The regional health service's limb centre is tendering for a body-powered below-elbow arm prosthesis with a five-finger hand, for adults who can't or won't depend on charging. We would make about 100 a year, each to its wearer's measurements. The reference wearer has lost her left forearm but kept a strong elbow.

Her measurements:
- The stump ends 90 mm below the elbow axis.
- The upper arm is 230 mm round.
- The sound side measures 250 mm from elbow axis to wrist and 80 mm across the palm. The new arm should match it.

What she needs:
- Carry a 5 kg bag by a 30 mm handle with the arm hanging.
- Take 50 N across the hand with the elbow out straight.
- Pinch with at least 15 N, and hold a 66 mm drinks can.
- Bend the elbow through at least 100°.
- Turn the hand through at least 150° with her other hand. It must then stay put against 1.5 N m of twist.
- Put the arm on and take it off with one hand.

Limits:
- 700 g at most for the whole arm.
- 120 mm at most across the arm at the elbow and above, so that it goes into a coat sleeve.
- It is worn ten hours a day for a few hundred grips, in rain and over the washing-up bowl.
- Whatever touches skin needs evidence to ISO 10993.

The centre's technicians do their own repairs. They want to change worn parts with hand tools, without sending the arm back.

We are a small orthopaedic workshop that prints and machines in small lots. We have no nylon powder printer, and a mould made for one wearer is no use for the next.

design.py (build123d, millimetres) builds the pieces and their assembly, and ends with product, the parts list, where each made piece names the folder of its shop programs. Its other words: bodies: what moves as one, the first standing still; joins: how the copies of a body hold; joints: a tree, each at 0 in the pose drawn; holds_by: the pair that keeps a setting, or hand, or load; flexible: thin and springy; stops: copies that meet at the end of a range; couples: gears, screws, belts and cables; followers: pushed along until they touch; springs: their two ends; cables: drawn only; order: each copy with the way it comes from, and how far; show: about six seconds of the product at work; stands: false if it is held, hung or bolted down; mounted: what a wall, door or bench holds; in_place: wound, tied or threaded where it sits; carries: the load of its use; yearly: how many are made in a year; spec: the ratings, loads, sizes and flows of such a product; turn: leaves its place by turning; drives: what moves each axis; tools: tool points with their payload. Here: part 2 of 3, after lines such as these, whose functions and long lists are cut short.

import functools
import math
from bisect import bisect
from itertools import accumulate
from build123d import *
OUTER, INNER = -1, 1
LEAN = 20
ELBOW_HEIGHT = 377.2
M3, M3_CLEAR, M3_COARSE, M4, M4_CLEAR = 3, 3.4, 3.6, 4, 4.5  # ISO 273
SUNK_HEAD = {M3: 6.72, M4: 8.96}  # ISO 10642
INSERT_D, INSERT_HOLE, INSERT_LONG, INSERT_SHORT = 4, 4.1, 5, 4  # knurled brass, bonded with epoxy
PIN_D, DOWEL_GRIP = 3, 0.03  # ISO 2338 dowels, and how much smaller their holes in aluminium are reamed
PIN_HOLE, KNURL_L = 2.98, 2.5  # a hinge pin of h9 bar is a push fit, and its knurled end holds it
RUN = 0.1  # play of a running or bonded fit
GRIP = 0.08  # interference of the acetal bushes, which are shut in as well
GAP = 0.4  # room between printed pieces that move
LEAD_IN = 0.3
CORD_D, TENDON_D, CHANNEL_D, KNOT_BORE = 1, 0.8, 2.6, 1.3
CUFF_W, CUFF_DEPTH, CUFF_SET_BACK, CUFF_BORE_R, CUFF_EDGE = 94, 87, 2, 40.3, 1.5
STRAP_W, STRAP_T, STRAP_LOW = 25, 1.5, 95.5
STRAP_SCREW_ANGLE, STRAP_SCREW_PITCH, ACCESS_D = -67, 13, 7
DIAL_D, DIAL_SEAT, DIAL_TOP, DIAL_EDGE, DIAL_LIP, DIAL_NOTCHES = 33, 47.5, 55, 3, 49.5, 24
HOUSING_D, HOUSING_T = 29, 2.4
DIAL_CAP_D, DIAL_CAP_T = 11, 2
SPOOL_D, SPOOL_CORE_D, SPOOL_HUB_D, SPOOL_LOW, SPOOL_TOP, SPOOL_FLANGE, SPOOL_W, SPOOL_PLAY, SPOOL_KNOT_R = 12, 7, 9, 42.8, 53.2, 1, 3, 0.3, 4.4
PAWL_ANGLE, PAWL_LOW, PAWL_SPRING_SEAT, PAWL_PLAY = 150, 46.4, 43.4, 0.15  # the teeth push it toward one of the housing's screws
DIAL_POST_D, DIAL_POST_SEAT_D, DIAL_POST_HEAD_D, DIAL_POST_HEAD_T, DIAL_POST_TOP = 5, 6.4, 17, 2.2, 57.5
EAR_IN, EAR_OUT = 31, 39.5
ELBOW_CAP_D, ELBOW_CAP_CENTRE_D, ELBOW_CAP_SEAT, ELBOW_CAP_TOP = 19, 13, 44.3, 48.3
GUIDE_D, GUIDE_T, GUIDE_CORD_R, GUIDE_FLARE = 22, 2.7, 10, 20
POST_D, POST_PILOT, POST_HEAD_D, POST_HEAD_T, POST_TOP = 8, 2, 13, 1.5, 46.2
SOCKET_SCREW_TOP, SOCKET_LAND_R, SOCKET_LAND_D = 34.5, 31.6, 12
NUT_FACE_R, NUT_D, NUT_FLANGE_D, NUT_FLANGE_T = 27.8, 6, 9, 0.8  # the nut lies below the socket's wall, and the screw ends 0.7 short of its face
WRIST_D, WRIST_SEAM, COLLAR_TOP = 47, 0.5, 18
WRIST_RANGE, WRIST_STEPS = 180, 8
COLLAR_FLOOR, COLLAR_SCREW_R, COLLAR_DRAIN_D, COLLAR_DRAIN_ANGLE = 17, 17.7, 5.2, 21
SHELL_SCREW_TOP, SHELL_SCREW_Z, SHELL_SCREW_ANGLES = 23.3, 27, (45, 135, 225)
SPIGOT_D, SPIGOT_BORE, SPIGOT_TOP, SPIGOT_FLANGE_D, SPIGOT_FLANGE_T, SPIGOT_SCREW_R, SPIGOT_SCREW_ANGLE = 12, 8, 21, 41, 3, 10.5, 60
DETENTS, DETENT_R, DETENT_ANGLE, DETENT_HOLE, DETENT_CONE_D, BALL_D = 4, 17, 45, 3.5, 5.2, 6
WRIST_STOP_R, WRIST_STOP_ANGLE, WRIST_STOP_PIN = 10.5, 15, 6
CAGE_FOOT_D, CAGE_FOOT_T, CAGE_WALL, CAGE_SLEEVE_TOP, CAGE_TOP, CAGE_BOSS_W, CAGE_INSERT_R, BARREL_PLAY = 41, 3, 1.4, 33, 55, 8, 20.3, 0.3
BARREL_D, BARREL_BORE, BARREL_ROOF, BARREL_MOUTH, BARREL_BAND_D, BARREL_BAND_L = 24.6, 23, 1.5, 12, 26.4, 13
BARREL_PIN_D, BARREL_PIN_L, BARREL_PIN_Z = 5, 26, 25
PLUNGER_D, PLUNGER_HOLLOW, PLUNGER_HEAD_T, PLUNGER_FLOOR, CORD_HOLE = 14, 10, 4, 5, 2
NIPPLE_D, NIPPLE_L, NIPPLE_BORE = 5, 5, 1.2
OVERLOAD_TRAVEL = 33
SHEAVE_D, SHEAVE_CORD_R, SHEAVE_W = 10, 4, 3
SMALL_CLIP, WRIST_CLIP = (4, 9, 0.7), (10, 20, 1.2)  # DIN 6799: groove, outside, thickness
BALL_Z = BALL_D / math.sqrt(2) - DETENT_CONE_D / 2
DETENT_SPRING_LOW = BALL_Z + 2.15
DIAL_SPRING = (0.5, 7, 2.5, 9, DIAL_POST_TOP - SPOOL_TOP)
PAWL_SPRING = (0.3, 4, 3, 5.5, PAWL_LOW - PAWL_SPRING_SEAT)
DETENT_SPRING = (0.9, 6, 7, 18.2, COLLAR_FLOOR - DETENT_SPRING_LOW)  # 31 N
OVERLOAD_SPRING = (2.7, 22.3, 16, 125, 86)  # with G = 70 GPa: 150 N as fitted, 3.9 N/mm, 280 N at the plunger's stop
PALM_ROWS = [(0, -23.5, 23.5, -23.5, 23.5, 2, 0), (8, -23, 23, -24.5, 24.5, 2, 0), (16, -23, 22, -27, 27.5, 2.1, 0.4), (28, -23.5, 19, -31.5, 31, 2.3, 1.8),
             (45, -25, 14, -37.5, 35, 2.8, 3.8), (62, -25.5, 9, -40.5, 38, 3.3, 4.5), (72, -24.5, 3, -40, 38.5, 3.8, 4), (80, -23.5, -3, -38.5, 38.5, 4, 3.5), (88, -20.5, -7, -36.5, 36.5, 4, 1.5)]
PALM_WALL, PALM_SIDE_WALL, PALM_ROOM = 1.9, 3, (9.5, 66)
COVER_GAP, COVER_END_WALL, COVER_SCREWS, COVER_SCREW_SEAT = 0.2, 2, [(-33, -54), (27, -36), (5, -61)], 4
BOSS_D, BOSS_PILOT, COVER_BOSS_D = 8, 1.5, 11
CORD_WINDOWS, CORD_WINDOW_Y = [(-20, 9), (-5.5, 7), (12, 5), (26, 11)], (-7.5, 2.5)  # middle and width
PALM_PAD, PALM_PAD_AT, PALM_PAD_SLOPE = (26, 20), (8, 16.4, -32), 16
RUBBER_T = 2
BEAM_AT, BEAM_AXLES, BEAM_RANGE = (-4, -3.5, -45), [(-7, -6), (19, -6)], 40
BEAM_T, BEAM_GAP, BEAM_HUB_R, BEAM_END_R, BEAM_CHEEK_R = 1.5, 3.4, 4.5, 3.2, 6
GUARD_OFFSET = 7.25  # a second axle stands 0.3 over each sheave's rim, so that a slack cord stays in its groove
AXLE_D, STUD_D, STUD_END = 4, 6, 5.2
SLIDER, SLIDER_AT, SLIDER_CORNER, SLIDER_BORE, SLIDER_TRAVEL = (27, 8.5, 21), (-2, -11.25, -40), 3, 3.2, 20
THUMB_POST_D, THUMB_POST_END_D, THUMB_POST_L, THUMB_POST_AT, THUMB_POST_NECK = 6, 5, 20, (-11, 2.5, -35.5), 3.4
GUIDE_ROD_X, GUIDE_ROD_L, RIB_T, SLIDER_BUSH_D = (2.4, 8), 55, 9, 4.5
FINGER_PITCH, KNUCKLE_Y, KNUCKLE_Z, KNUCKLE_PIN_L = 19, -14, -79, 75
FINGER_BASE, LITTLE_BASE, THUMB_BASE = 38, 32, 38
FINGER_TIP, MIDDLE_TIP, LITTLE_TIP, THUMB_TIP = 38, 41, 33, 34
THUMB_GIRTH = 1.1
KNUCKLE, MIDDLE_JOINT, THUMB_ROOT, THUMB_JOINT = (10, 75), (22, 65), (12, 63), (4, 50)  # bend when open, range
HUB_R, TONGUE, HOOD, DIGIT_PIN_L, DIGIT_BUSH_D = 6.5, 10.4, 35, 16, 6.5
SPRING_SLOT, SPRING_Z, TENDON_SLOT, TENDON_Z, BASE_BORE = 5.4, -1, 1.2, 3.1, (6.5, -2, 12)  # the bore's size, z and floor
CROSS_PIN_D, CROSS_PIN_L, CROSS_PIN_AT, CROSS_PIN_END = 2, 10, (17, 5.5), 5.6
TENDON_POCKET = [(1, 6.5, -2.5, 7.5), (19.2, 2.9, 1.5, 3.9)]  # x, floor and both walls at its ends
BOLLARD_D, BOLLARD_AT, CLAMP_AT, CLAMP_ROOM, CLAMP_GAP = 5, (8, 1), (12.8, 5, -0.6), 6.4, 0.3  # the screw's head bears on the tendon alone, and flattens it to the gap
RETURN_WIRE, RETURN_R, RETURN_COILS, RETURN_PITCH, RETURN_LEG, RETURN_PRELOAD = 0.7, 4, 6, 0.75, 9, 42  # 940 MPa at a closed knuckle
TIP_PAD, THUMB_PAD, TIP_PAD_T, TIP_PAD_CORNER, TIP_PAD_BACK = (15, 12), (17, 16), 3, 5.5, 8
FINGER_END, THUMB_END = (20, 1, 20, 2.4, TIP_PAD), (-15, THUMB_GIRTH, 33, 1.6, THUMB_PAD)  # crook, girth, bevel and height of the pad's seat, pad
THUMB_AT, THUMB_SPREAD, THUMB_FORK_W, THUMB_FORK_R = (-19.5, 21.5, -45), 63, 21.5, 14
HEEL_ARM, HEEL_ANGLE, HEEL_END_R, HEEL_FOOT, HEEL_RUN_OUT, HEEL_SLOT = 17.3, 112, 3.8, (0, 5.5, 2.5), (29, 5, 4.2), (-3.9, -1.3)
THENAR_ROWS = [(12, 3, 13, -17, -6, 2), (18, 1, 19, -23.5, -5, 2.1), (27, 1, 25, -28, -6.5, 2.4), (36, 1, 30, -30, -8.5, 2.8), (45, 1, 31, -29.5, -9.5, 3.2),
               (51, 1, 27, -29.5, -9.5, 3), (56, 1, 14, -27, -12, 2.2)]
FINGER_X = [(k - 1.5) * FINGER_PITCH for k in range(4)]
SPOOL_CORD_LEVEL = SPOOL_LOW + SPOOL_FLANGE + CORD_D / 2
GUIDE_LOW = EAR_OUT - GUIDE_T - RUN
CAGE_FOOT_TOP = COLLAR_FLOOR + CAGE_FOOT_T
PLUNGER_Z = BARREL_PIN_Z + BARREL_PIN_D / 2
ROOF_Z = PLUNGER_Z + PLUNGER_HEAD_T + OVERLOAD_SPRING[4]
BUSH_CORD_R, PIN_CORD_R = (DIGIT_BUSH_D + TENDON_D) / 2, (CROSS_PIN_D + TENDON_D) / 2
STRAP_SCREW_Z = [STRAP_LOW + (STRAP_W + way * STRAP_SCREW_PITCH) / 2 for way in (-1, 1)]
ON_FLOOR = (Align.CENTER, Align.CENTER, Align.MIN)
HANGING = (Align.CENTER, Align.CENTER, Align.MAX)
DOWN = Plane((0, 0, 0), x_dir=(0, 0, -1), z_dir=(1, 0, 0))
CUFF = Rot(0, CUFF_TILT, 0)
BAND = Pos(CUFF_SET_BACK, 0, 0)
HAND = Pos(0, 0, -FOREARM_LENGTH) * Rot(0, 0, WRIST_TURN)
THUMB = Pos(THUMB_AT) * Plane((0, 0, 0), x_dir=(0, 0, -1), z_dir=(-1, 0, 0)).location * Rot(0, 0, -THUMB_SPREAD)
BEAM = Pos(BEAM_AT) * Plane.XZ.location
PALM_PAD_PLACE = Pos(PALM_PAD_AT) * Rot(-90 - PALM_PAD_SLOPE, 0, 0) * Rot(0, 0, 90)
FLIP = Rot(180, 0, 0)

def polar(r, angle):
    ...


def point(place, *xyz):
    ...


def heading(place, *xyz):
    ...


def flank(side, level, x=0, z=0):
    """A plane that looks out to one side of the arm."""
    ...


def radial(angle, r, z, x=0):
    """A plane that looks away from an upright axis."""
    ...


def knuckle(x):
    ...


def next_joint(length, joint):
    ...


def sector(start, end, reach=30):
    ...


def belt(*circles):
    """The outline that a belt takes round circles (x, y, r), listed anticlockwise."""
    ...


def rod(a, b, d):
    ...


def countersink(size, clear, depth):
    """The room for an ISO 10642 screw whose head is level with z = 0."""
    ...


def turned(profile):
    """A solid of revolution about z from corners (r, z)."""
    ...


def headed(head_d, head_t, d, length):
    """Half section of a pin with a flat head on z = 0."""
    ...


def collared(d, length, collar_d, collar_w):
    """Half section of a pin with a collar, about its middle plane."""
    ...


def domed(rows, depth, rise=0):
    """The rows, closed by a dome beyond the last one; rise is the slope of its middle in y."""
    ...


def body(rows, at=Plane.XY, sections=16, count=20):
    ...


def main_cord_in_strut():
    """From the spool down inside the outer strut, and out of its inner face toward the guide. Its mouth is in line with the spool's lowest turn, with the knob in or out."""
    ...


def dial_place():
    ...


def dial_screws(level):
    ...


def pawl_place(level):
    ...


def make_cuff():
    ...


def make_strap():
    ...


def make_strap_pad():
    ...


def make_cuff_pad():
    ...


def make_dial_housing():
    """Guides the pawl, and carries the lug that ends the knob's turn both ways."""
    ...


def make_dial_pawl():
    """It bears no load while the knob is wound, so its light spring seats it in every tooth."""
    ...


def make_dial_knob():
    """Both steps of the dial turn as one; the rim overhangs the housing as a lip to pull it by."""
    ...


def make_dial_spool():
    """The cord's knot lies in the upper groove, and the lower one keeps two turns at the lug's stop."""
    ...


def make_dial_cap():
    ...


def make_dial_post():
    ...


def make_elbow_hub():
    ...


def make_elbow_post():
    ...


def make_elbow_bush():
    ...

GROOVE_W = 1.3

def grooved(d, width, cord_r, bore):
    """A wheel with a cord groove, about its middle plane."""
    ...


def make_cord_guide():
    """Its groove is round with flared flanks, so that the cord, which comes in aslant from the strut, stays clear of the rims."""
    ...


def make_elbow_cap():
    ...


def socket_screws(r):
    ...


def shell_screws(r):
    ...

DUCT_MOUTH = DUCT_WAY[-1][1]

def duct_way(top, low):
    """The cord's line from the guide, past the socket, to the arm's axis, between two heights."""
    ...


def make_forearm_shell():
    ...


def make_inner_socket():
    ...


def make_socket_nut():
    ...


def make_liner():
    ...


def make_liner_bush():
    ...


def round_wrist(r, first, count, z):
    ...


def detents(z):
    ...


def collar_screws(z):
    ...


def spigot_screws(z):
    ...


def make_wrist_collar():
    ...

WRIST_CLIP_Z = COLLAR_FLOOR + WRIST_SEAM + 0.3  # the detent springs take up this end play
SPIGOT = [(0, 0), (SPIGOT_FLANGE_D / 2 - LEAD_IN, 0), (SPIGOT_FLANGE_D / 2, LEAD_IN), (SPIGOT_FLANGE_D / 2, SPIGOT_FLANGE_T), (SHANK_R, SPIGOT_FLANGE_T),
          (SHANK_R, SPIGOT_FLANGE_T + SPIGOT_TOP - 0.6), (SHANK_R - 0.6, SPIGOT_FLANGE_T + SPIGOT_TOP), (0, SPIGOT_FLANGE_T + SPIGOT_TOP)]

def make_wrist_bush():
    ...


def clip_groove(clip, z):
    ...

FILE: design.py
def make_wrist_spigot():
    with BuildPart() as spigot:
        add(turned(SPIGOT))
        add(clip_groove(WRIST_CLIP, SPIGOT_FLANGE_T + WRIST_CLIP_Z - 0.1), mode=Mode.SUBTRACT)
        Hole(SPIGOT_BORE / 2)
        with Locations(*round_wrist(DETENT_R, DETENT_ANGLE, WRIST_STEPS, SPIGOT_FLANGE_T)):
            CounterSinkHole(DETENT_HOLE / 2, DETENT_CONE_D / 2, counter_sink_angle=90)
        with Locations(polar(WRIST_STOP_R, WRIST_STOP_ANGLE)):
            Hole((PIN_D - DOWEL_GRIP) / 2)
        with Locations(*spigot_screws(SPIGOT_FLANGE_T - 0.1)):
            add(countersink(M3, M3_CLEAR, SPIGOT_FLANGE_T), mode=Mode.SUBTRACT)
    return spigot.part


def make_cartridge_cage():
    """Guides the barrel and stops its band; the shell is screwed to its sleeve."""
    cup, neck, sleeve = BARREL_BAND_D / 2 + BARREL_PLAY, BARREL_D / 2 + BARREL_PLAY, CAGE_FOOT_D / 2
    step = COLLAR_FLOOR + BARREL_BAND_L + SLIDER_TRAVEL
    with BuildPart() as cage:
        add(turned([(cup + LEAD_IN, COLLAR_FLOOR), (sleeve, COLLAR_FLOOR), (sleeve, CAGE_SLEEVE_TOP - LEAD_IN), (sleeve - LEAD_IN, CAGE_SLEEVE_TOP), (sleeve - CAGE_WALL, CAGE_SLEEVE_TOP),
                    (sleeve - CAGE_WALL, CAGE_FOOT_TOP), (cup + CAGE_WALL, CAGE_FOOT_TOP), (cup + CAGE_WALL, CAGE_TOP - 1), (cup + CAGE_WALL - 1, CAGE_TOP), (neck, CAGE_TOP),
                    (neck, step), (cup, step), (cup, COLLAR_FLOOR + LEAD_IN)]))
        with BuildSketch(Plane.XY.offset(CAGE_FOOT_TOP)):
            with PolarLocations(DETENT_R, DETENTS, DETENT_ANGLE):
                Rectangle(sleeve - cup - CAGE_WALL - 0.5, CAGE_BOSS_W)
        extrude(amount=CAGE_SLEEVE_TOP - CAGE_FOOT_TOP)
        with Locations(*collar_screws(CAGE_FOOT_TOP)):
            Hole(M3_CLEAR / 2, CAGE_FOOT_T)
            Cylinder(2.95, CAGE_TOP, align=ON_FLOOR, mode=Mode.SUBTRACT)
        with BuildSketch(Plane.XY.offset(CAGE_FOOT_TOP)):
            with PolarLocations(sleeve, DETENTS):
                Rectangle(2 * (sleeve - COLLAR_SCREW_R), 5.9)
        extrude(amount=CAGE_TOP, mode=Mode.SUBTRACT)
        with Locations(*shell_screws(CAGE_INSERT_R + 1)):
            CounterBoreHole(M3_CLEAR / 2, INSERT_HOLE / 2, INSERT_SHORT + 1, CAGE_INSERT_R + 1 - cup - 1.2)
    return cage.part


BARREL_L = ROOF_Z + BARREL_ROOF - COLLAR_FLOOR
BARREL = headed(BARREL_BAND_D, BARREL_BAND_L, BARREL_D, BARREL_L)
PLUNGER_L, PLUNGER_BORE = ROOF_Z - OVERLOAD_TRAVEL - PLUNGER_Z, NIPPLE_D + 0.3
PLUNGER = headed(BARREL_BORE - 0.3, PLUNGER_HEAD_T, PLUNGER_D, PLUNGER_L)
NIPPLE_Z = PLUNGER_Z + PLUNGER_L - PLUNGER_FLOOR - NIPPLE_L
PLUNGER_HOLLOW_L = NIPPLE_Z - PLUNGER_Z - 2


def make_spring_barrel():
    """It is loaded in the screw press, never by a pull on a cord: the press's slotted tube lifts the plunger past the cross hole, and the pin slips in through the eye of the hand's cord."""
    with BuildPart() as barrel:
        add(turned(BARREL))
        with Locations(Plane.YX):
            CounterBoreHole(BARREL_MOUTH / 2, BARREL_BORE / 2, BARREL_L - BARREL_ROOF)
        with Locations(flank(OUTER, 0, 0, BARREL_PIN_Z - COLLAR_FLOOR)):
            Hole((BARREL_PIN_D + RUN) / 2)
    return barrel.part


def plain_pin(d, length, lead=LEAD_IN):
    with BuildPart() as pin:
        Cylinder(d / 2, length, align=ON_FLOOR)
        chamfer(pin.edges().filter_by(GeomType.CIRCLE), lead)
    return pin.part


def make_plunger():
    with BuildPart() as plunger:
        add(turned(PLUNGER))
        with Locations(Plane.YX):
            CounterBoreHole(CORD_HOLE / 2, PLUNGER_BORE / 2, PLUNGER_L - PLUNGER_FLOOR)
        add(turned([(0, 0), (PLUNGER_HOLLOW / 2, 0), (PLUNGER_HOLLOW / 2, PLUNGER_HOLLOW_L), (0, PLUNGER_HOLLOW_L + 0.3 * PLUNGER_HOLLOW)]), mode=Mode.SUBTRACT)
    return plunger.part


def make_swivel_nipple():
    """Knotted to the main cord; it lets the cartridge turn with the wrist."""
    with BuildPart() as nipple:
        add(plain_pin(NIPPLE_D, NIPPLE_L))
        Hole(NIPPLE_BORE / 2)
    return nipple.part


def coil(wire, outside, coils, free, fitted):
    with BuildPart() as spring:
        Cylinder(outside / 2, fitted, align=ON_FLOOR)
        Hole(outside / 2 - wire)
    return spring.part


def make_dial_spring():
    return coil(*DIAL_SPRING)


def make_pawl_spring():
    return coil(*PAWL_SPRING)


def make_detent_spring():
    return coil(*DETENT_SPRING)


def make_overload_spring():
    return coil(*OVERLOAD_SPRING)


# ---------------------------------------------------------------- digit joints: a tongue in a fork, stopped both ways by its faces

def joint_faces(joint):
    """Angles in the moving segment's frame: its palm-side stop, the fork's, the end of its hood, and the seam beside the hood."""
    bend, swing = joint
    return 90 - (bend + swing) / 2, 90 - (bend - swing) / 2, -90 - bend / 2 - HOOD, -90 - bend / 2 + HOOD


def leg_slot(joint, way):
    """The slot for one leg of the return spring, which bears on its wall toward the back of the digit."""
    with BuildPart() as slot:
        with BuildSketch(Plane.XY.offset(SPRING_Z).rotated((0, 0, -joint[0] / 2))):
            with Locations((0, -RETURN_R - RETURN_WIRE / 2)):
                Rectangle(RETURN_LEG + 1, RETURN_R - 0.5, align=(Align.MIN if way > 0 else Align.MAX, Align.MIN))
        extrude(amount=SPRING_SLOT / 2, both=True)
    return slot.part


@functools.cache
def round_tongue(joint):
    """What is taken off a segment's root to leave its tongue."""
    stop, _, hood, seam = joint_faces(joint)
    with BuildPart() as waste:
        with BuildSketch():
            add(sector(stop, hood + 360))
            Circle(HUB_R, mode=Mode.SUBTRACT)
        extrude(amount=15, both=True)
        with BuildSketch(Plane.XY.offset(TONGUE / 2), Plane.XY.offset(-15)):
            add(sector(stop, seam + 360))
            Circle(HUB_R + GAP)
        extrude(amount=15 - TONGUE / 2)
        with BuildSketch(Plane.XY.offset(SPRING_Z)):
            add(sector(stop, hood + 360))
            Circle(RETURN_R + 1)
        extrude(amount=SPRING_SLOT / 2, both=True)
        add(leg_slot(joint, 1))
        Cylinder(DIGIT_BUSH_D / 2, 30)
    return waste.part


@functools.cache
def round_fork(joint, places=(0,), width=30, reach=30):
    """What is taken off a segment's head, or off the palm, to leave a fork for each tongue."""
    _, stop, hood, seam = joint_faces(joint)
    with BuildPart() as waste:
        with BuildSketch():
            add(sector(seam - 4, stop, reach))
            Circle(HUB_R, mode=Mode.SUBTRACT)
        extrude(amount=width / 2, both=True)
        with BuildSketch(*(Plane.XY.offset(z) for z in places)):
            add(sector(hood, stop, reach))
            Circle(HUB_R + GAP)
        extrude(amount=TONGUE / 2 + GAP, both=True)
        with Locations(*((0, 0, z) for z in places)):
            add(leg_slot(joint, -1))
        Cylinder(PIN_HOLE / 2, width)
    return waste.part


def root_rows(girth):
    return [(x, -back * girth, front * girth, -half * girth, half * girth, 2.6) for x, back, front, half in
            [(-9, 4.5, 4.5, 5.5), (-5, 8, 7.4, 7.6), (0, 9.4, 8.7, 8.5), (8, 8.6, 8.8, 8.4)]]


def base_blank(length, root, head, girth=1):
    rows = root_rows(girth) + [(x, -back * girth, front * girth, -half * girth, half * girth, 2.6) for x, back, front, half in
                               [(length / 2, 7.6, 8.6, 7.7), (length - 8, 8.3, 8.7, 8.3), (length - 2, 9, 8.8, 8.7), (length + 3, 8.6, 8.2, 8.4), (length + 9, 6.5, 6, 6.5)]]
    size, z, floor = BASE_BORE
    with BuildPart() as segment:
        add(body(rows, sections=14, count=16))
        add(round_tongue(root), mode=Mode.SUBTRACT)
        with Locations(next_joint(length, head)):
            add(round_fork(head), mode=Mode.SUBTRACT)
        add(rod((floor, 0, z), (length - HUB_R / 2, 0, z), size), mode=Mode.SUBTRACT)
    return segment.part


def finger_base(length):
    """The tendon comes straight from its sheave, under a steel cross pin, and goes on through a straight bore."""
    x, y = CROSS_PIN_AT
    with BuildPart() as segment:
        add(base_blank(length, KNUCKLE, MIDDLE_JOINT))
        for at, floor, low, high in TENDON_POCKET:
            with BuildSketch(Plane.YZ.offset(at)):
                with Locations((floor, low)):
                    Rectangle(10, high - low, align=Align.MIN)
        loft(ruled=True, mode=Mode.SUBTRACT)
        add(rod((x, y - PIN_CORD_R, TENDON_Z - GAP), (length, y - PIN_CORD_R, TENDON_Z), CHANNEL_D), mode=Mode.SUBTRACT)
        with Locations((x, y, CROSS_PIN_END)):
            Cylinder((CROSS_PIN_D + RUN) / 2, 2 * CROSS_PIN_L, align=HANGING, mode=Mode.SUBTRACT)
    return segment.part


def make_finger_base():
    return finger_base(FINGER_BASE)


def make_little_finger_base():
    return finger_base(LITTLE_BASE)


HEEL = polar(HEEL_ARM, HEEL_ANGLE)
HEEL_CORD = HEEL + Vector(0, 0, sum(HEEL_SLOT) / 2)


def make_thumb_base():
    """Its heel reaches into the palm, where the tendon comes down from the slider onto a steel cross pin."""
    with BuildPart() as segment:
        add(base_blank(THUMB_BASE, THUMB_ROOT, THUMB_JOINT, THUMB_GIRTH))
        with BuildSketch():
            add(belt(HEEL_FOOT, HEEL_RUN_OUT, (HEEL.X, HEEL.Y, HEEL_END_R)))
            with Locations(HEEL_FOOT[:2]):
                Rectangle(80, 40, align=(Align.CENTER, Align.MAX), mode=Mode.SUBTRACT)
            with Locations((THUMB_BASE, 0)):
                Circle(HUB_R + 2, mode=Mode.SUBTRACT)
        extrude(amount=TONGUE / 2, both=True)
        with Locations(HEEL_CORD):
            Cylinder(HEEL_END_R + 0.6, HEEL_SLOT[1] - HEEL_SLOT[0], mode=Mode.SUBTRACT)
        add(rod(HEEL_CORD + Vector(0, PIN_CORD_R), (THUMB_BASE, BUSH_CORD_R + GAP, TENDON_Z), CHANNEL_D), mode=Mode.SUBTRACT)
        with Locations(HEEL):
            Hole((CROSS_PIN_D + RUN) / 2)
    return segment.part


def tip_pad_place(length, end):
    """The middle of the pad's seat, z out of the fingertip."""
    crook, _, bevel, height, _ = end
    crease = 0.55 * length
    along = (length - crease) / math.cos(math.radians(crook)) - TIP_PAD_BACK
    return Pos(crease, 0, 0) * Rot(0, 0, crook) * Pos(along, height, 0) * Rot(0, 0, -bevel) * Rot(-90, 0, 0)


CLAMP = Pos(CLAMP_AT) * Rot(-90, 0, 0)


def tip_segment(length, root, end=FINGER_END):
    """Middle and end bone in one, with the last joint fixed at the crook."""
    crook, girth, _, _, pad_size = end
    stop, _, hood, _ = joint_faces(root)
    crease, rise, dome = 0.55 * length, math.tan(math.radians(crook)), 7
    lift = rise * (length - dome - crease)
    rows = root_rows(girth) + [(crease - 3, -7.5 * girth, 8.1 * girth, -7.9 * girth, 7.9 * girth, 2.5), (crease + 2, 2 * rise - 7.6 * girth, 8.2 * girth, -7.9 * girth, 7.9 * girth, 2.5),
                               (length - dome, lift - 6.6 * girth, lift + 6.6 * girth, -7.2 * girth, 7.2 * girth, 2.4)]
    with BuildPart() as segment:
        add(body(domed(rows, dome, rise), sections=22, count=16))
        add(round_tongue(root), mode=Mode.SUBTRACT)
        with Locations(tip_pad_place(length, end) * Pos(-(pad_size[0] + GAP) / 2, 0, 0)):
            Box(30, 30, 12, align=(Align.MIN, Align.CENTER, Align.MIN), mode=Mode.SUBTRACT)
        # The tendon runs round the bush and a bollard, takes a turn under the clamp screw's head and is knotted behind it
        with BuildSketch(Plane.XY.offset(TENDON_Z)):
            add(sector(stop, hood + 360))
            Circle(RETURN_R + 1)
            with Locations(BOLLARD_AT):
                Circle(BOLLARD_D / 2 + 1.5)
                with Locations((BOLLARD_D / 2 + 1.5, 0)):
                    Rectangle(12, 12, align=(Align.MAX, Align.MIN))
                Circle(BOLLARD_D / 2, mode=Mode.SUBTRACT)
        extrude(amount=TENDON_SLOT / 2, both=True, mode=Mode.SUBTRACT)
        with Locations(CLAMP * Pos(0, 0, -CLAMP_GAP)):
            Cylinder(CLAMP_ROOM / 2, 6, align=ON_FLOOR, mode=Mode.SUBTRACT)
            Cylinder(INSERT_HOLE / 2, INSERT_SHORT + CLAMP_GAP, align=HANGING, mode=Mode.SUBTRACT)
        with Locations(Vector(CLAMP_AT) + Vector(0, -CLAMP_GAP, M3 / 2)):
            Box(CLAMP_ROOM - 0.4, 6, TENDON_Z + TENDON_SLOT / 2 - CLAMP_AT[2] - M3 / 2, align=(Align.CENTER, Align.MIN, Align.MIN), mode=Mode.SUBTRACT)
    return segment.part


def make_finger_tip():
    return tip_segment(FINGER_TIP, MIDDLE_JOINT)


def make_middle_finger_tip():
    return tip_segment(MIDDLE_TIP, MIDDLE_JOINT)


def make_little_finger_tip():
    return tip_segment(LITTLE_TIP, MIDDLE_JOINT)


def make_thumb_tip():
    return tip_segment(THUMB_TIP, THUMB_JOINT, THUMB_END)


DIGIT_BUSH_OD, DIGIT_BUSH_L, DIGIT_BUSH_BORE = DIGIT_BUSH_D + GRIP, TONGUE + GAP, PIN_D + RUN


def make_digit_bush():
    with BuildPart() as sleeve:
        add(plain_pin(DIGIT_BUSH_OD, DIGIT_BUSH_L))
        Hole(DIGIT_BUSH_BORE / 2)
    return sleeve.part


def make_digit_pin():
    return plain_pin(PIN_D, DIGIT_PIN_L)


def make_knuckle_pin():
    return plain_pin(PIN_D, KNUCKLE_PIN_L)


def return_spring_line():
    turns = Edge.make_helix(RETURN_PITCH, RETURN_PITCH * RETURN_COILS, RETURN_R, center=(0, 0, -RETURN_PITCH * RETURN_COILS / 2)).rotate(Axis.Z, -90)
    leg = Vector(RETURN_LEG, 0, 0)
    return [Edge.make_line(turns @ 0 - leg, turns @ 0), turns, Edge.make_line(turns @ 1, turns @ 1 + leg)]


def make_return_spring():
    line = Wire(return_spring_line())
    with BuildPart() as spring:
        with BuildSketch(Plane(line @ 0, z_dir=line % 0)):
            Circle(RETURN_WIRE / 2)
        sweep(path=line, transition=Transition.TRANSFORMED)
    return spring.part


def tip_pad(size):
    with BuildPart() as rubber:
        with BuildSketch():
            RectangleRounded(*size, TIP_PAD_CORNER)
        extrude(amount=TIP_PAD_T)
    return rubber.part


def make_fingertip_pad():
    return tip_pad(TIP_PAD)


def make_thumb_pad():
    return tip_pad(THUMB_PAD)


def make_palm_pad():
    with BuildPart() as rubber:
        with BuildSketch():
            SlotOverall(*PALM_PAD)
        extrude(amount=RUBBER_T)
    return rubber.part


# ---------------------------------------------------------------- palm

@functools.cache
def palm_skin():
    with BuildPart() as skin:
        add(body(PALM_ROWS, DOWN, sections=14, count=60))
        add(body(THENAR_ROWS, DOWN, sections=12))
    return skin.part


@functools.cache
def palm_room():
    rows = [(x, y0 + PALM_WALL + hollow, y1 - PALM_SIDE_WALL, z0 + PALM_WALL, z1 - PALM_WALL, n - hollow / 8) for x, y0, y1, z0, z1, n, hollow in PALM_ROWS[1:-2]]
    return body(rows, DOWN, sections=10, count=24) & between(*PALM_ROOM, -40)


def between(top, low, y):
    """All that lies beyond y between two depths below the wrist."""
    return Solid.make_box(120, 130, low - top, Plane((-60, y, -low)))


def cover_screws(y):
    return [flank(INNER, y, x, z).location for x, z in COVER_SCREWS]


def cord_windows():
    """The tendons pass through these without touching."""
    with BuildPart() as windows:
        with BuildSketch(Plane.XY.offset(COVER_END_WALL + 1 - PALM_ROOM[1])):
            for x, width in CORD_WINDOWS:
                with Locations((x, sum(CORD_WINDOW_Y) / 2)):
                    RectangleRounded(width, CORD_WINDOW_Y[1] - CORD_WINDOW_Y[0], 1)
        extrude(amount=-24)
    return windows.part


def guide_rods(z):
    return [Pos(x, SLIDER_AT[1], z) for x in GUIDE_ROD_X]


def make_palm():
    with BuildPart() as room:
        add(palm_room())
        # The rib holds the guide rods and stops the slider when the hand is open
        with Locations((sum(GUIDE_ROD_X) / 2, SLIDER_AT[1] + PIN_D, SLIDER_AT[2] - SLIDER[2] / 2)):
            Box(GUIDE_ROD_X[1] - GUIDE_ROD_X[0] + 2 * PIN_D + 1, 30, RIB_T, align=(Align.CENTER, Align.MAX, Align.MAX), mode=Mode.SUBTRACT)
        with Locations(*cover_screws(0)):
            Cylinder(BOSS_D / 2, 30, align=HANGING, mode=Mode.SUBTRACT)
    with BuildPart() as palm:
        add(palm_skin())
        add(between(*PALM_ROOM, 0), mode=Mode.SUBTRACT)
        add(room.part, mode=Mode.SUBTRACT)
        with Locations(*cover_screws(0)):
            Cylinder(BOSS_D / 2 - 0.5, BOSS_PILOT, align=ON_FLOOR)
        with Locations(*cover_screws(BOSS_PILOT)):
            Hole(INSERT_HOLE / 2, INSERT_LONG)
        with Locations(knuckle(0)):
            add(round_fork(KNUCKLE, tuple(FINGER_X), 100), mode=Mode.SUBTRACT)
        add(cord_windows(), mode=Mode.SUBTRACT)
        # Wrist face
        with Locations((0, 0, 0)):
            CounterBoreHole(SPIGOT_BORE / 2 + 1, SPIGOT_FLANGE_D / 2 + 0.15, SPIGOT_FLANGE_T, PALM_ROOM[0] + 1)
        with Locations(*spigot_screws(-SPIGOT_FLANGE_T)):
            CounterBoreHole(M3_CLEAR / 2, INSERT_HOLE / 2, INSERT_LONG, PALM_ROOM[0] - SPIGOT_FLANGE_T)
        with Locations(*guide_rods(-SPIGOT_FLANGE_T)):
            Hole(PIN_D / 2 + RUN / 2, GUIDE_ROD_L + RUN)
    return palm.part


def heel_room():
    """What the thumb's heel, tendon and hood sweep, in the thumb's frame."""
    swing, (x, y, r) = THUMB_ROOT[1], HEEL_RUN_OUT
    run_out, middle, end = Vector(x, y).rotate(Axis.Z, swing), polar(HEEL_ARM, HEEL_ANGLE + swing / 2), polar(HEEL_ARM, HEEL_ANGLE + swing)
    with BuildPart() as room:
        with BuildSketch():
            add(belt((0, 0, 2), HEEL_RUN_OUT, (run_out.X, run_out.Y, r + GAP), (middle.X, middle.Y, HEEL_END_R + 1.5), (end.X, end.Y, HEEL_END_R + GAP)))
            with Locations((-RETURN_R, 0)):
                Rectangle(THUMB_FORK_R, 2 * THUMB_FORK_R, align=(Align.MIN, Align.MAX))
        extrude(amount=TONGUE / 2 + GAP, both=True)
    return room.part


def make_palm_cover():
    with BuildPart() as room:
        add(palm_room())
        add(between(PALM_ROOM[1] - COVER_END_WALL, PALM_ROOM[1] + 1, -40), mode=Mode.SUBTRACT)
        with Locations(*cover_screws(0)):
            Cylinder(COVER_BOSS_D / 2, 60, mode=Mode.SUBTRACT)
    with BuildPart() as cover:
        add(palm_skin())
        add(between(PALM_ROOM[0] + COVER_GAP, PALM_ROOM[1] - COVER_GAP, 0), mode=Mode.INTERSECT)
        add(room.part, mode=Mode.SUBTRACT)
        add(cord_windows(), mode=Mode.SUBTRACT)
        with Locations(*cover_screws(BOSS_PILOT)):
            Cylinder(BOSS_D / 2 - 0.15, 5, align=HANGING, mode=Mode.SUBTRACT)
        with Locations(*cover_screws(COVER_SCREW_SEAT)):
            Cylinder(M3_COARSE / 2, 10, mode=Mode.SUBTRACT)
            Cylinder(3.2, 12, align=ON_FLOOR, mode=Mode.SUBTRACT)
        with Locations(THUMB):
            add([round_fork(THUMB_ROOT, width=THUMB_FORK_W, reach=THUMB_FORK_R), heel_room()], mode=Mode.SUBTRACT)
        with BuildSketch(PALM_PAD_PLACE):
            SlotOverall(PALM_PAD[0] + GAP, PALM_PAD[1] + GAP)
        extrude(amount=5, mode=Mode.SUBTRACT)
    return cover.part


# ---------------------------------------------------------------- equaliser

SLIDER_BACK = SLIDER_AT[1] - SLIDER[1] / 2
SLIDER_SEATS = [((at[0] - SLIDER_AT[0], at[2] - SLIDER_AT[2]), d) for at, d in ((BEAM_AT, STUD_D), (THUMB_POST_AT, THUMB_POST_D))]
SLIDER_BORES = [(x - SLIDER_AT[0], 0) for x in GUIDE_ROD_X]
SLIDER_BUSH_L = SLIDER[2] - 2 * RUN
BEAM_GUARDS = [(x, y + GUARD_OFFSET) for x, y in BEAM_AXLES]


def make_slider():
    with BuildPart() as slider:
        Box(*SLIDER)
        fillet(slider.edges().filter_by(Axis.Z), SLIDER_CORNER)
        with Locations(*SLIDER_BORES):
            Hole(SLIDER_BUSH_D / 2)
        for at, d in SLIDER_SEATS:
            with Locations(Plane.XZ.location * Pos(at)):
                Hole(d / 2)
    return slider.part


def make_slider_bush():
    """Keeps the aluminium slider from jamming on its steel rods."""
    with BuildPart() as sleeve:
        add(plain_pin(SLIDER_BUSH_D + GRIP, SLIDER_BUSH_L))
        Hole(SLIDER_BORE / 2)
    return sleeve.part


def beam_outline():
    """Its cheeks stand out beyond the sheaves. The ear lies against the thumb's post until index and middle finger are held back."""
    hub, (short, long), guard = (0, 0, BEAM_HUB_R), ((*at, BEAM_CHEEK_R) for at in BEAM_AXLES), (*BEAM_GUARDS[1], BEAM_END_R)
    ear = (THUMB_POST_AT[0] - BEAM_AT[0], THUMB_POST_AT[2] - BEAM_AT[2] - (THUMB_POST_D - RUN) / 2 - BEAM_END_R, BEAM_END_R)
    with BuildSketch() as outline:
        add([belt(short, hub, ear), belt(hub, guard), belt(long, guard)])
    return outline.sketch


def make_beam_plate():
    with BuildPart() as plate:
        with BuildSketch():
            add(beam_outline())
        extrude(amount=BEAM_T)
        Hole(STUD_D / 2)
        with Locations(*BEAM_AXLES, *BEAM_GUARDS):
            Hole(PIN_D / 2)
    return plate.part


def make_beam_sheave():
    return grooved(SHEAVE_D, SHEAVE_W, SHEAVE_CORD_R, AXLE_D)


AXLE_L, AXLE_END_D = BEAM_GAP + 2 * BEAM_T, PIN_D + 0.05
AXLE = collared(AXLE_END_D, AXLE_L, AXLE_D - RUN, BEAM_GAP)
STUD_L, THUMB_POST_GROOVE = BEAM_AT[1] + STUD_END - SLIDER_BACK, THUMB_POST_AT[1] - GROOVE_W / 2 - SLIDER_BACK
STUD_GROOVE = BEAM_AT[1] + AXLE_L / 2 + 0.1 - SLIDER_BACK


def knurled_stud(d, length):
    """Half section of a stud whose seat in the slider is knurled."""
    seat, shank = (d + GRIP) / 2, (d - RUN) / 2
    return [(0, 0), (seat - LEAD_IN, 0), (seat, LEAD_IN), (seat, SLIDER[1] - 1), (shank, SLIDER[1]), (shank, length - LEAD_IN), (shank - LEAD_IN, length), (0, length)]


def make_sheave_axle():
    return turned(AXLE)


def make_beam_stud():
    with BuildPart() as stud:
        add(turned(knurled_stud(STUD_D, STUD_L)))
        add(clip_groove(SMALL_CLIP, STUD_GROOVE), mode=Mode.SUBTRACT)
    return stud.part


def make_thumb_post():
    """The spliced eye of the thumb's tendon lies in its neck. Its root is thicker, as the beam leans on that."""
    root, end = knurled_stud(THUMB_POST_D, STUD_GROOVE)[:6], knurled_stud(THUMB_POST_END_D, THUMB_POST_L)[5:]
    with BuildPart() as post:
        add(turned([*root, (end[0][0], STUD_GROOVE), *end]))
        add(clip_groove((THUMB_POST_NECK, 2 * THUMB_POST_D, GROOVE_W - RUN), THUMB_POST_GROOVE), mode=Mode.SUBTRACT)
    return post.part


# ---------------------------------------------------------------- standard parts

def screw(head, size, length, key, depth):
    with BuildPart() as part:
        add(turned([(0, -length), (0.4 * size, -length), (size / 2, 0.1 * size - length), *head, (0, head[-1][1])]))
        with BuildSketch(Plane.XY.offset(head[-1][1])):
            RegularPolygon(key / 2, 6, major_radius=False)
        extrude(amount=-depth, mode=Mode.SUBTRACT)
    return part.part


def sunk_screw(size, length):
    return screw([(size / 2, (size - SUNK_HEAD[size]) / 2), (SUNK_HEAD[size] / 2, 0)], size, length, (size + 1) / 2, 0.44 * size)


def cap_screw(length):
    return screw([(M3 / 2, 0), (2.75, 0), (2.75, 2.7), (2.5, 3)], M3, length, 2.5, 1.65)


def button_screw(length):
    return screw([(M3 / 2, 0), (2.85, 0), (2.85, 0.25), (2.6, 0.66), (2, 1.25), (1.2, 1.65)], M3, length, 2, 1)


def insert(length):
    with BuildPart() as part:
        Cylinder(INSERT_D / 2, length, align=HANGING)
        Hole(M3 / 2)
    return part.part


def e_clip(groove, outside, thick):
    with BuildPart() as clip:
        with BuildSketch():
            Circle(outside / 2)
            Circle(groove / 2, mode=Mode.SUBTRACT)
            Rectangle(outside, 0.85 * groove, align=(Align.MIN, Align.CENTER), mode=Mode.SUBTRACT)
        extrude(amount=thick)
    return clip.part


def steel_ball():
    with BuildPart() as ball:
        Sphere(BALL_D / 2)
    return ball.part


# ---------------------------------------------------------------- assembly

ARM = Pos(0, 0, ELBOW_HEIGHT) * Rot(0, LEAN, 0)
ON_CUFF, ON_HAND = ARM * CUFF, ARM * HAND
ON_BAND, ON_BEAM = ON_CUFF * BAND, ON_HAND * BEAM
DIAL = ON_CUFF * dial_place()
PIVOTS = [ARM * flank(side, 0).location for side in (OUTER, INNER)]
BARREL_PIN = ON_HAND * flank(OUTER, 0, 0, BARREL_PIN_Z).location
STUD_FOOT, POST_FOOT = (ON_HAND * flank(INNER, SLIDER_BACK, at[0], at[2]).location for at in (BEAM_AT, THUMB_POST_AT))
STRAP_SCREWS = [ON_BAND * radial(STRAP_SCREW_ANGLE, CUFF_BORE_R, z).location * FLIP for z in STRAP_SCREW_Z]

DIGITS = ["index", "middle", "ring", "little", "thumb"]
BASE_LENGTHS = [FINGER_BASE] * 3 + [LITTLE_BASE, THUMB_BASE]

ROOT_JOINTS, TIP_JOINTS = [KNUCKLE] * 4 + [THUMB_ROOT], [MIDDLE_JOINT] * 4 + [THUMB_JOINT]
BASES = [ON_HAND * knuckle(x) for x in FINGER_X] + [ON_HAND * THUMB]
TIPS = [place * next_joint(length, joint) for place, length, joint in zip(BASES, BASE_LENGTHS, TIP_JOINTS)]
RETURNS = [place * Pos(0, 0, SPRING_Z) * Rot(0, 0, -joint[0] / 2) for place, joint in zip(BASES + TIPS, ROOT_JOINTS + TIP_JOINTS)]
PADS = [place * tip_pad_place(length, end) for place, length, end in zip(TIPS, (FINGER_TIP, MIDDLE_TIP, FINGER_TIP, LITTLE_TIP, THUMB_TIP), [FINGER_END] * 4 + [THUMB_END])]
CROSS_PINS = [place * Pos(*CROSS_PIN_AT, CROSS_PIN_END - CROSS_PIN_L) for place in BASES[:4]] + [BASES[4] * Pos(HEEL.X, HEEL.Y, -CROSS_PIN_L / 2)]


def up(z):
    return Pos(0, 0, z)


if __name__ == "__main__":
    base, tip, digit_bush, return_spring, fingertip_pad = make_finger_base(), make_finger_tip(), make_digit_bush(), make_return_spring(), make_fingertip_pad()
    elbow_hub, elbow_post, elbow_bush, elbow_cap = make_elbow_hub(), make_elbow_post(), make_elbow_bush(), make_elbow_cap()
    socket_nut, wrist_bush, detent_spring, ball = make_socket_nut(), make_wrist_bush(), make_detent_spring(), steel_ball()
    beam_plate, beam_sheave, sheave_axle, slider_bush = make_beam_plate(), make_beam_sheave(), make_sheave_axle(), make_slider_bush()
    long_insert, short_insert = insert(INSERT_LONG), insert(INSERT_SHORT)
    housing_screw, sunk_m3, socket_screw, elbow_screw = sunk_screw(M3, 6), sunk_screw(M3, 8), sunk_screw(M4, 6), sunk_screw(M4, 14)
    strap_screw, tendon_screw, cover_screw, wrist_screw = button_screw(5), button_screw(4), cap_screw(6), cap_screw(10)
    digit_pin, cross_pin, guide_rod = make_digit_pin(), plain_pin(CROSS_PIN_D, CROSS_PIN_L), plain_pin(PIN_D, GUIDE_ROD_L)

    assembly = Compound(children=[
        ON_CUFF * make_cuff(),  # Cuff-1
        ON_BAND * make_strap(),  # Strap-1
        ON_BAND * make_strap_pad(),  # Strap pad-1
        ON_BAND * make_cuff_pad(),  # Cuff pad-1
        *[place * short_insert for place in STRAP_SCREWS],  # Short insert
        *[place * up(STRAP_T) * strap_screw for place in STRAP_SCREWS],  # Strap screw
        DIAL * make_dial_housing(),  # Dial housing-1
        *[DIAL * place * short_insert for place in dial_screws(DIAL_SEAT)],  # Short insert
        *[DIAL * place * housing_screw for place in dial_screws(DIAL_SEAT + HOUSING_T - RUN)],  # Housing screw
        DIAL * make_dial_pawl(),  # Dial pawl-1
        DIAL * pawl_place(PAWL_SPRING_SEAT) * make_pawl_spring(),  # Pawl spring-1
        DIAL * up(CUFF_BORE_R) * make_dial_post(),  # Dial post-1
        DIAL * up(SPOOL_LOW) * make_dial_spool(),  # Dial spool-1
        DIAL * make_dial_knob(),  # Dial knob-1
        DIAL * up(SPOOL_TOP) * make_dial_spring(),  # Dial spring-1
        DIAL * up(DIAL_POST_TOP) * make_dial_cap(),  # Dial cap-1
        DIAL * up(DIAL_POST_TOP + DIAL_CAP_T) * button_screw(6),  # Dial screw, thread lock-1
        *[place * up(EAR_IN) * elbow_hub for place in PIVOTS],  # Elbow hub
        PIVOTS[0] * up(GUIDE_LOW + GUIDE_T / 2) * make_cord_guide(),  # Cord guide-1
        *[place * up(EAR_OUT + RUN) * elbow_bush for place in PIVOTS],  # Elbow bush
        *[place * up(POST_TOP) * FLIP * elbow_post for place in PIVOTS],  # Elbow post
        *[place * up(POST_TOP) * elbow_screw for place in PIVOTS],  # Elbow screw, thread lock
        *[place * up(ELBOW_CAP_SEAT) * elbow_cap for place in PIVOTS],  # Elbow cap
        ARM * make_forearm_shell(),  # Forearm shell-1
        ARM * make_inner_socket(),  # Inner socket-1
        *[ARM * place * socket_nut for place in socket_screws(NUT_FACE_R)],  # Socket nut
        *[ARM * place * socket_screw for place in socket_screws(SOCKET_SCREW_TOP)],  # Socket screw
        ARM * make_liner(),  # Cord liner-1
        ARM * up(DUCT_MOUTH) * make_liner_bush(),  # Liner bush-1
        ON_HAND * make_cartridge_cage(),  # Cartridge cage-1
        *[ON_HAND * place * short_insert for place in shell_screws(CAGE_INSERT_R)],  # Short insert
        *[ON_HAND * place * sunk_m3 for place in shell_screws(SHELL_SCREW_TOP)],  # Shell screw
        ON_HAND * up(COLLAR_FLOOR) * make_spring_barrel(),  # Spring barrel-1
        ON_HAND * up(PLUNGER_Z + PLUNGER_HEAD_T) * make_overload_spring(),  # Overload spring-1
        ON_HAND * up(PLUNGER_Z) * make_plunger(),  # Plunger-1
        ON_HAND * up(NIPPLE_Z) * make_swivel_nipple(),  # Swivel nipple-1
        BARREL_PIN * up(-BARREL_PIN_L / 2) * plain_pin(BARREL_PIN_D, BARREL_PIN_L, 0.8),  # Barrel pin-1
        ON_HAND * make_wrist_collar(),  # Wrist collar-1
        *[ON_HAND * place * long_insert for place in collar_screws(COLLAR_FLOOR)],  # Insert
        *[ON_HAND * place * wrist_screw for place in collar_screws(CAGE_FOOT_TOP)],  # Wrist screw
        *[ON_HAND * place * wrist_bush for place in (up(0), up(COLLAR_FLOOR + WRIST_SEAM) * FLIP)],  # Wrist bush
        *[ON_HAND * place * ball for place in detents(BALL_Z)],  # Detent ball
        *[ON_HAND * place * detent_spring for place in detents(DETENT_SPRING_LOW)],  # Detent spring
        ON_HAND * up(-SPIGOT_FLANGE_T) * make_wrist_spigot(),  # Wrist spigot-1
        ON_HAND * Pos(polar(WRIST_STOP_R, WRIST_STOP_ANGLE)) * up(-SPIGOT_FLANGE_T) * plain_pin(PIN_D, WRIST_STOP_PIN),  # Wrist stop pin-1
        ON_HAND * up(WRIST_CLIP_Z) * e_clip(*WRIST_CLIP),  # Wrist clip-1
        *[ON_HAND * place * long_insert for place in spigot_screws(-SPIGOT_FLANGE_T)],  # Insert
        *[ON_HAND * place * sunk_m3 for place in spigot_screws(-0.1)],  # Spigot screw
        ON_HAND * make_palm(),  # Palm-1
        ON_HAND * make_palm_cover(),  # Palm cover-1
        ON_HAND * PALM_PAD_PLACE * make_palm_pad(),  # Palm pad-1
        *[ON_HAND * place * long_insert for place in cover_screws(BOSS_PILOT)],  # Insert
        *[ON_HAND * place * cover_screw for place in cover_screws(COVER_SCREW_SEAT)],  # Cover screw
        *[ON_HAND * place * guide_rod for place in guide_rods(-SPIGOT_FLANGE_T - GUIDE_ROD_L)],  # Guide rod
        ON_HAND * Pos(SLIDER_AT) * make_slider(),  # Slider-1
        *[ON_HAND * place * slider_bush for place in guide_rods(SLIDER_AT[2] - SLIDER_BUSH_L / 2)],  # Slider bush
        STUD_FOOT * make_beam_stud(),  # Beam stud-1
        STUD_FOOT * up(STUD_GROOVE) * e_clip(*SMALL_CLIP),  # Beam clip-1
        POST_FOOT * make_thumb_post(),  # Thumb post-1
        *[ON_BEAM * up(z) * beam_plate for z in (BEAM_GAP / 2, -AXLE_L / 2)],  # Beam plate
        *[ON_BEAM * Pos(at) * sheave_axle for at in BEAM_AXLES + BEAM_GUARDS],  # Sheave axle
        *[ON_BEAM * Pos(at) * beam_sheave for at in BEAM_AXLES],  # Beam sheave
        ON_HAND * knuckle(0) * up(-KNUCKLE_PIN_L / 2) * make_knuckle_pin(),  # Knuckle pin-1
        *[place * base for place in BASES[:3]],  # Finger base
        BASES[3] * make_little_finger_base(),  # Little finger base-1
        BASES[4] * make_thumb_base(),  # Thumb base-1
        *[place * tip for place in (TIPS[0], TIPS[2])],  # Finger tip
        TIPS[1] * make_middle_finger_tip(),  # Middle finger tip-1
        TIPS[3] * make_little_finger_tip(),  # Little finger tip-1
        TIPS[4] * make_thumb_tip(),  # Thumb tip-1
        *[place * up(-DIGIT_BUSH_L / 2) * digit_bush for place in BASES + TIPS],  # Digit bush
        *[place * return_spring for place in RETURNS],  # Return spring
        *[place * up(-DIGIT_PIN_L / 2) * digit_pin for place in TIPS + BASES[4:]],  # Digit pin
        *[place * cross_pin for place in CROSS_PINS],  # Cross pin
        *[place * CLAMP * up(-CLAMP_GAP) * short_insert for place in TIPS],  # Short insert
        *[place * CLAMP * tendon_screw for place in TIPS],  # Tendon screw
        *[place * fingertip_pad for place in PADS[:4]],  # Fingertip pad
        PADS[4] * make_thumb_pad(),  # Thumb pad-1
    ])


# ---------------------------------------------------------------- product

def copies(name, first, last=None):
    return [f"{name}-{k}" for k in range(first, (last or first) + 1)]


BASE_COPIES = [*copies("Finger base", 1, 3), "Little finger base-1", "Thumb base-1"]
TIP_COPIES = ["Finger tip-1", "Middle finger tip-1", "Finger tip-2", "Little finger tip-1", "Thumb tip-1"]
PAD_COPIES = [*copies("Fingertip pad", 1, 4), "Thumb pad-1"]
SEGMENTS, PARENTS = BASE_COPIES + TIP_COPIES, ["Palm-1"] * 4 + ["Palm cover-1"] + BASE_COPIES
SEGMENT_BODIES = [f"{digit} {part}" for part in ("base", "tip") for digit in DIGITS]
PARENT_BODIES = ["hand"] * 5 + SEGMENT_BODIES[:5]
DIGIT_JOINTS = [f"{digit} knuckle" for digit in DIGITS[:4]] + ["thumb root"] + [f"{digit} middle joint" for digit in DIGITS[:4]] + ["thumb joint"]
DIGIT_RANGES = [joint[1] for joint in ROOT_JOINTS + TIP_JOINTS]
# The empty hand at full bend: the pads of thumb, index and middle finger lie flat on each other, and the beam has swung to let the other two curl into the palm.
CLOSED, BEAM_SWING, SLIDER_CLOSED = [41, 41, KNUCKLE[1], KNUCKLE[1], 33, 0, 0, 30, 30, 0], 27, 10.3
WRAPPED = {"index middle joint": 25, "middle middle joint": 25, "thumb joint": 30}

X, Y, Z = (1, 0, 0), (0, 1, 0), (0, 0, 1)
INWARD = (0, 0, -1)
ALONG_ARM = heading(ARM, *Z)


def put(what, place=None, way=Z, travel=20):
    what = [what] if isinstance(what, str) else what
    return {"put": what, "from": heading(place, *way), "travel": travel} if place else {"put": what}


def segment_group(k):
    steps = [put(SEGMENTS[k]), put(f"Return spring-{k + 1}", RETURNS[k], (-1, 0, 0), 25), put(f"Digit bush-{k + 1}", RETURNS[k])]
    if k < 5:
        steps += [put(f"Cross pin-{k + 1}", BASES[k], INWARD)]
    else:
        steps += [put(f"Short insert-{k + 3}", TIPS[k - 5], Y, 12), put(f"Tendon screw-{k - 4}", TIPS[k - 5], Y, 12), put(PAD_COPIES[k - 5], PADS[k - 5], Z, 8)]
    return {"group": SEGMENT_BODIES[k], "steps": steps}


def digit_group(k):
    return {"group": DIGITS[k], "steps": [segment_group(k), put("@" + SEGMENT_BODIES[k]), segment_group(k + 5), put("@" + SEGMENT_BODIES[k + 5], RETURNS[k + 5], X, 30),
                                          put(f"Digit pin-{k + 1}", TIPS[k])]}


def on(name, place, at, way):
    return [name, point(place, *at), heading(place, *way)]


def along(name, place, curve, count):
    return [on(name, place, curve @ (k / (count - 1)), curve % (k / (count - 1))) for k in range(count)]


def back_again(route):
    return [[name, at, -way] for name, at, way in reversed(route)]


def round_wheel(name, place, r, angles):
    way = math.copysign(90, angles[-1] - angles[0])
    return [on(name, place, polar(r, a), polar(1, a + way)) for a in angles]


def tendon(k, pin):
    """From its turn round the clamp screw in a tip, round bollard and bush, and through the base to where it meets the cross pin."""
    clamp, plane = TIPS[k] * CLAMP * up(-CLAMP_GAP / 2), TIPS[k] * up(TENDON_Z)
    lip = Vector(BOLLARD_AT[0] + BOLLARD_D / 2 + 0.5, CLAMP_AT[1] - CLAMP_GAP, TENDON_Z - GAP)
    bush_side = Vector(BASE_LENGTHS[k], BUSH_CORD_R + 0.1, TENDON_Z)
    return [*round_wheel(SEGMENT_BODIES[k + 5], clamp, (M3 + TENDON_D) / 2, (-90, 0, 90, 180)), on(SEGMENT_BODIES[k + 5], TIPS[k], lip, (0, -1, 1)),
            *round_wheel(SEGMENT_BODIES[k + 5], plane * Pos(BOLLARD_AT), (BOLLARD_D + TENDON_D) / 2, (0, -70, -137)),
            on(SEGMENT_BODIES[k + 5], plane, polar(BUSH_CORD_R, 45), polar(1, 135)), *(on(SEGMENT_BODIES[k], BASES[k], at, pin - bush_side) for at in (bush_side + (pin - bush_side) * 0.3, pin))]


def finger_loop(k, axle):
    """One cord from fingertip k round a sheave of the beam to the next fingertip."""
    pin, legs = Vector(CROSS_PIN_AT[0], CROSS_PIN_AT[1] - PIN_CORD_R, TENDON_Z - GAP), []
    for n, angle in ((k, 172), (k + 1, 8)):
        start, rim = point(knuckle(FINGER_X[n]), *pin), point(BEAM * Pos(axle), *polar(SHEAVE_CORD_R, angle))
        legs.append([*tendon(n, pin), on("hand", ON_HAND, start + (rim - start) * 0.6, rim - start)])
    return legs[0] + round_wheel("beam", ON_BEAM * Pos(axle), SHEAVE_CORD_R, (172, 90, 8)) + back_again(legs[1])


MAIN_CORD = [*round_wheel("dial", DIAL * up(SPOOL_CORD_LEVEL), (SPOOL_CORE_D + CORD_D) / 2, (180, 90, 10)),
             *along("cuff", ON_CUFF, Edge.make_spline([Vector(p) for p in main_cord_in_strut()]), 7), *along("forearm", ARM, duct_way(-4, DUCT_MOUTH), 14),
             *(on(name, ON_HAND, (0, 0, z), INWARD) for name, z in (("barrel", ROOF_Z), ("plunger", NIPPLE_Z + NIPPLE_L)))]
HAND_CORD = [*round_wheel("barrel", BARREL_PIN, (BARREL_PIN_D + CORD_D) / 2, (200, 145, 90, 35, -20)), on("hand", ON_HAND, (BEAM_AT[0] / 2, BEAM_AT[1] / 2, -SPIGOT_FLANGE_T), (-0.05, -0.05, -1)),
             *round_wheel("slider", ON_BEAM, (STUD_D + CORD_D) / 2, (0, -60)), *round_wheel("beam", ON_BEAM, (STUD_D + CORD_D) / 2, (-120, -180))]
THUMB_CORD = [*tendon(4, HEEL_CORD + polar(PIN_CORD_R, 73)), on("thumb base", BASES[4], HEEL_CORD + polar(PIN_CORD_R, 141), polar(1, 231)),
              *round_wheel("slider", ON_HAND * flank(OUTER, -THUMB_POST_AT[1], THUMB_POST_AT[0], THUMB_POST_AT[2]).location, (THUMB_POST_NECK + TENDON_D) / 2, (170, 90, 0))]

PLASTIC = "resin"
LACQUER = "gloss black paint"
MADE = {
    (PLASTIC, LACQUER): ["Cuff", "Dial housing", "Dial knob", "Dial cap", "Elbow cap", "Forearm shell", "Wrist collar", "Palm", "Palm cover", "Finger base", "Little finger base",
                         "Thumb base", "Finger tip", "Middle finger tip", "Little finger tip", "Thumb tip"],
    (PLASTIC, "black plastic"): ["Inner socket", "Cartridge cage", "Dial pawl"],
    ("acetal (POM)", "white plastic"): ["Elbow bush", "Cord guide", "Wrist bush", "Plunger", "Slider bush", "Digit bush"],
    ("stainless steel 303", "stainless steel"): ["Dial post", "Elbow post", "Socket nut", "Beam stud", "Thumb post", "Sheave axle", "Digit pin", "Knuckle pin"],
    ("aluminium 6061-T6", "aluminium"): ["Elbow hub", "Wrist spigot", "Spring barrel", "Slider", "Beam plate"],
    ("brass C360", "brass"): ["Dial spool", "Liner bush", "Beam sheave", "Swivel nipple"],
    ("stainless spring steel 301", "stainless steel"): ["Dial spring", "Pawl spring", "Detent spring", "Overload spring", "Return spring"],
    ("rubber", "black rubber"): ["Fingertip pad", "Thumb pad", "Palm pad"],
    ("foam", "black foam"): ["Cuff pad", "Strap pad"],
    ("fabric", "black fabric"): ["Strap"],
}
BOUGHT = {"Insert": "INSERT M3x5", "Short insert": "INSERT M3x4", "Strap screw": "ISO7380 M3x5", "Housing screw": "ISO10642 M3x6", "Dial screw, thread lock": "ISO7380 M3x6",
          "Elbow screw, thread lock": "ISO10642 M4x14", "Socket screw": "ISO10642 M4x6", "Shell screw": "ISO10642 M3x8", "Wrist screw": "ISO4762 M3x10", "Spigot screw": "ISO10642 M3x8",
          "Cover screw": "ISO4762 M3x6", "Tendon screw": "ISO7380 M3x4", "Beam clip": "DIN6799 4", "Wrist clip": "DIN6799 10", "Detent ball": "BALL 6", "Barrel pin": "ISO2338 5x26",
          "Wrist stop pin": "ISO2338 3x6", "Guide rod": "ISO2338 3x55", "Cross pin": "ISO2338 2x10"}

product = {
    "name": "Body-powered below-elbow arm prosthesis with five-finger hand",
    "yearly": 100,  # each is made to its wearer's measurements
    "pieces": {
        **{name: {"folder": name.lower().replace(" ", "_"), "material": material, "finish": finish, **({"flexible": True} if name == "Return spring" else {})}
           for (material, finish), names in MADE.items() for name in names},
        **{name: {"bought": size, **({} if "INSERT" in size else {"material": "stainless steel 304", "finish": "stainless steel"})} for name, size in BOUGHT.items()},
        "Cord liner": {"bought": "PTFE tube 3 x 2", "finish": "white plastic", "flexible": True, "grams": 1},
    },
    # Cord guide, sheaves and nipple are free to turn on what carries them, and are listed with it
    "bodies": {
        "cuff": ["Cuff-1"],
        "dial": ["Dial knob-1", "Dial spool-1"],
        "pawl": ["Dial pawl-1"],
        "forearm": ["Forearm shell-1", "Inner socket-1", *copies("Socket nut", 1, 3), *copies("Socket screw", 1, 3), "Cord liner-1", "Liner bush-1", "Cartridge cage-1",
                    *copies("Short insert", 5, 7), *copies("Shell screw", 1, 3), "Wrist collar-1", *copies("Insert", 1, 4), *copies("Wrist screw", 1, 4), *copies("Wrist bush", 1, 2),
                    *copies("Detent spring", 1, DETENTS), *copies("Elbow hub", 1, 2), *copies("Elbow post", 1, 2), "Cord guide-1", *copies("Elbow screw, thread lock", 1, 2)],
        "barrel": ["Spring barrel-1", "Barrel pin-1", "Overload spring-1"],
        "plunger": ["Plunger-1", "Swivel nipple-1"],
        **{f"detent {k + 1}": [f"Detent ball-{k + 1}"] for k in range(DETENTS)},
        "hand": ["Palm-1", "Palm cover-1", "Palm pad-1", "Wrist spigot-1", "Wrist stop pin-1", "Wrist clip-1", *copies("Insert", 5, 11), *copies("Spigot screw", 1, 4),
                 *copies("Cover screw", 1, 3), *copies("Guide rod", 1, 2), "Knuckle pin-1", "Digit pin-6"],
        "slider": ["Slider-1", *copies("Slider bush", 1, 2), "Beam stud-1", "Beam clip-1", "Thumb post-1"],
        "beam": [*copies("Beam plate", 1, 2), *copies("Sheave axle", 1, 4), *copies("Beam sheave", 1, 2)],
        **{name: [SEGMENTS[k], f"Digit bush-{k + 1}", f"Return spring-{k + 1}",
                  *([f"Digit pin-{k + 1}", f"Cross pin-{k + 1}"] if k < 5 else [PAD_COPIES[k - 5], f"Short insert-{k + 3}", f"Tendon screw-{k - 4}"])] for k, name in enumerate(SEGMENT_BODIES)},
    },
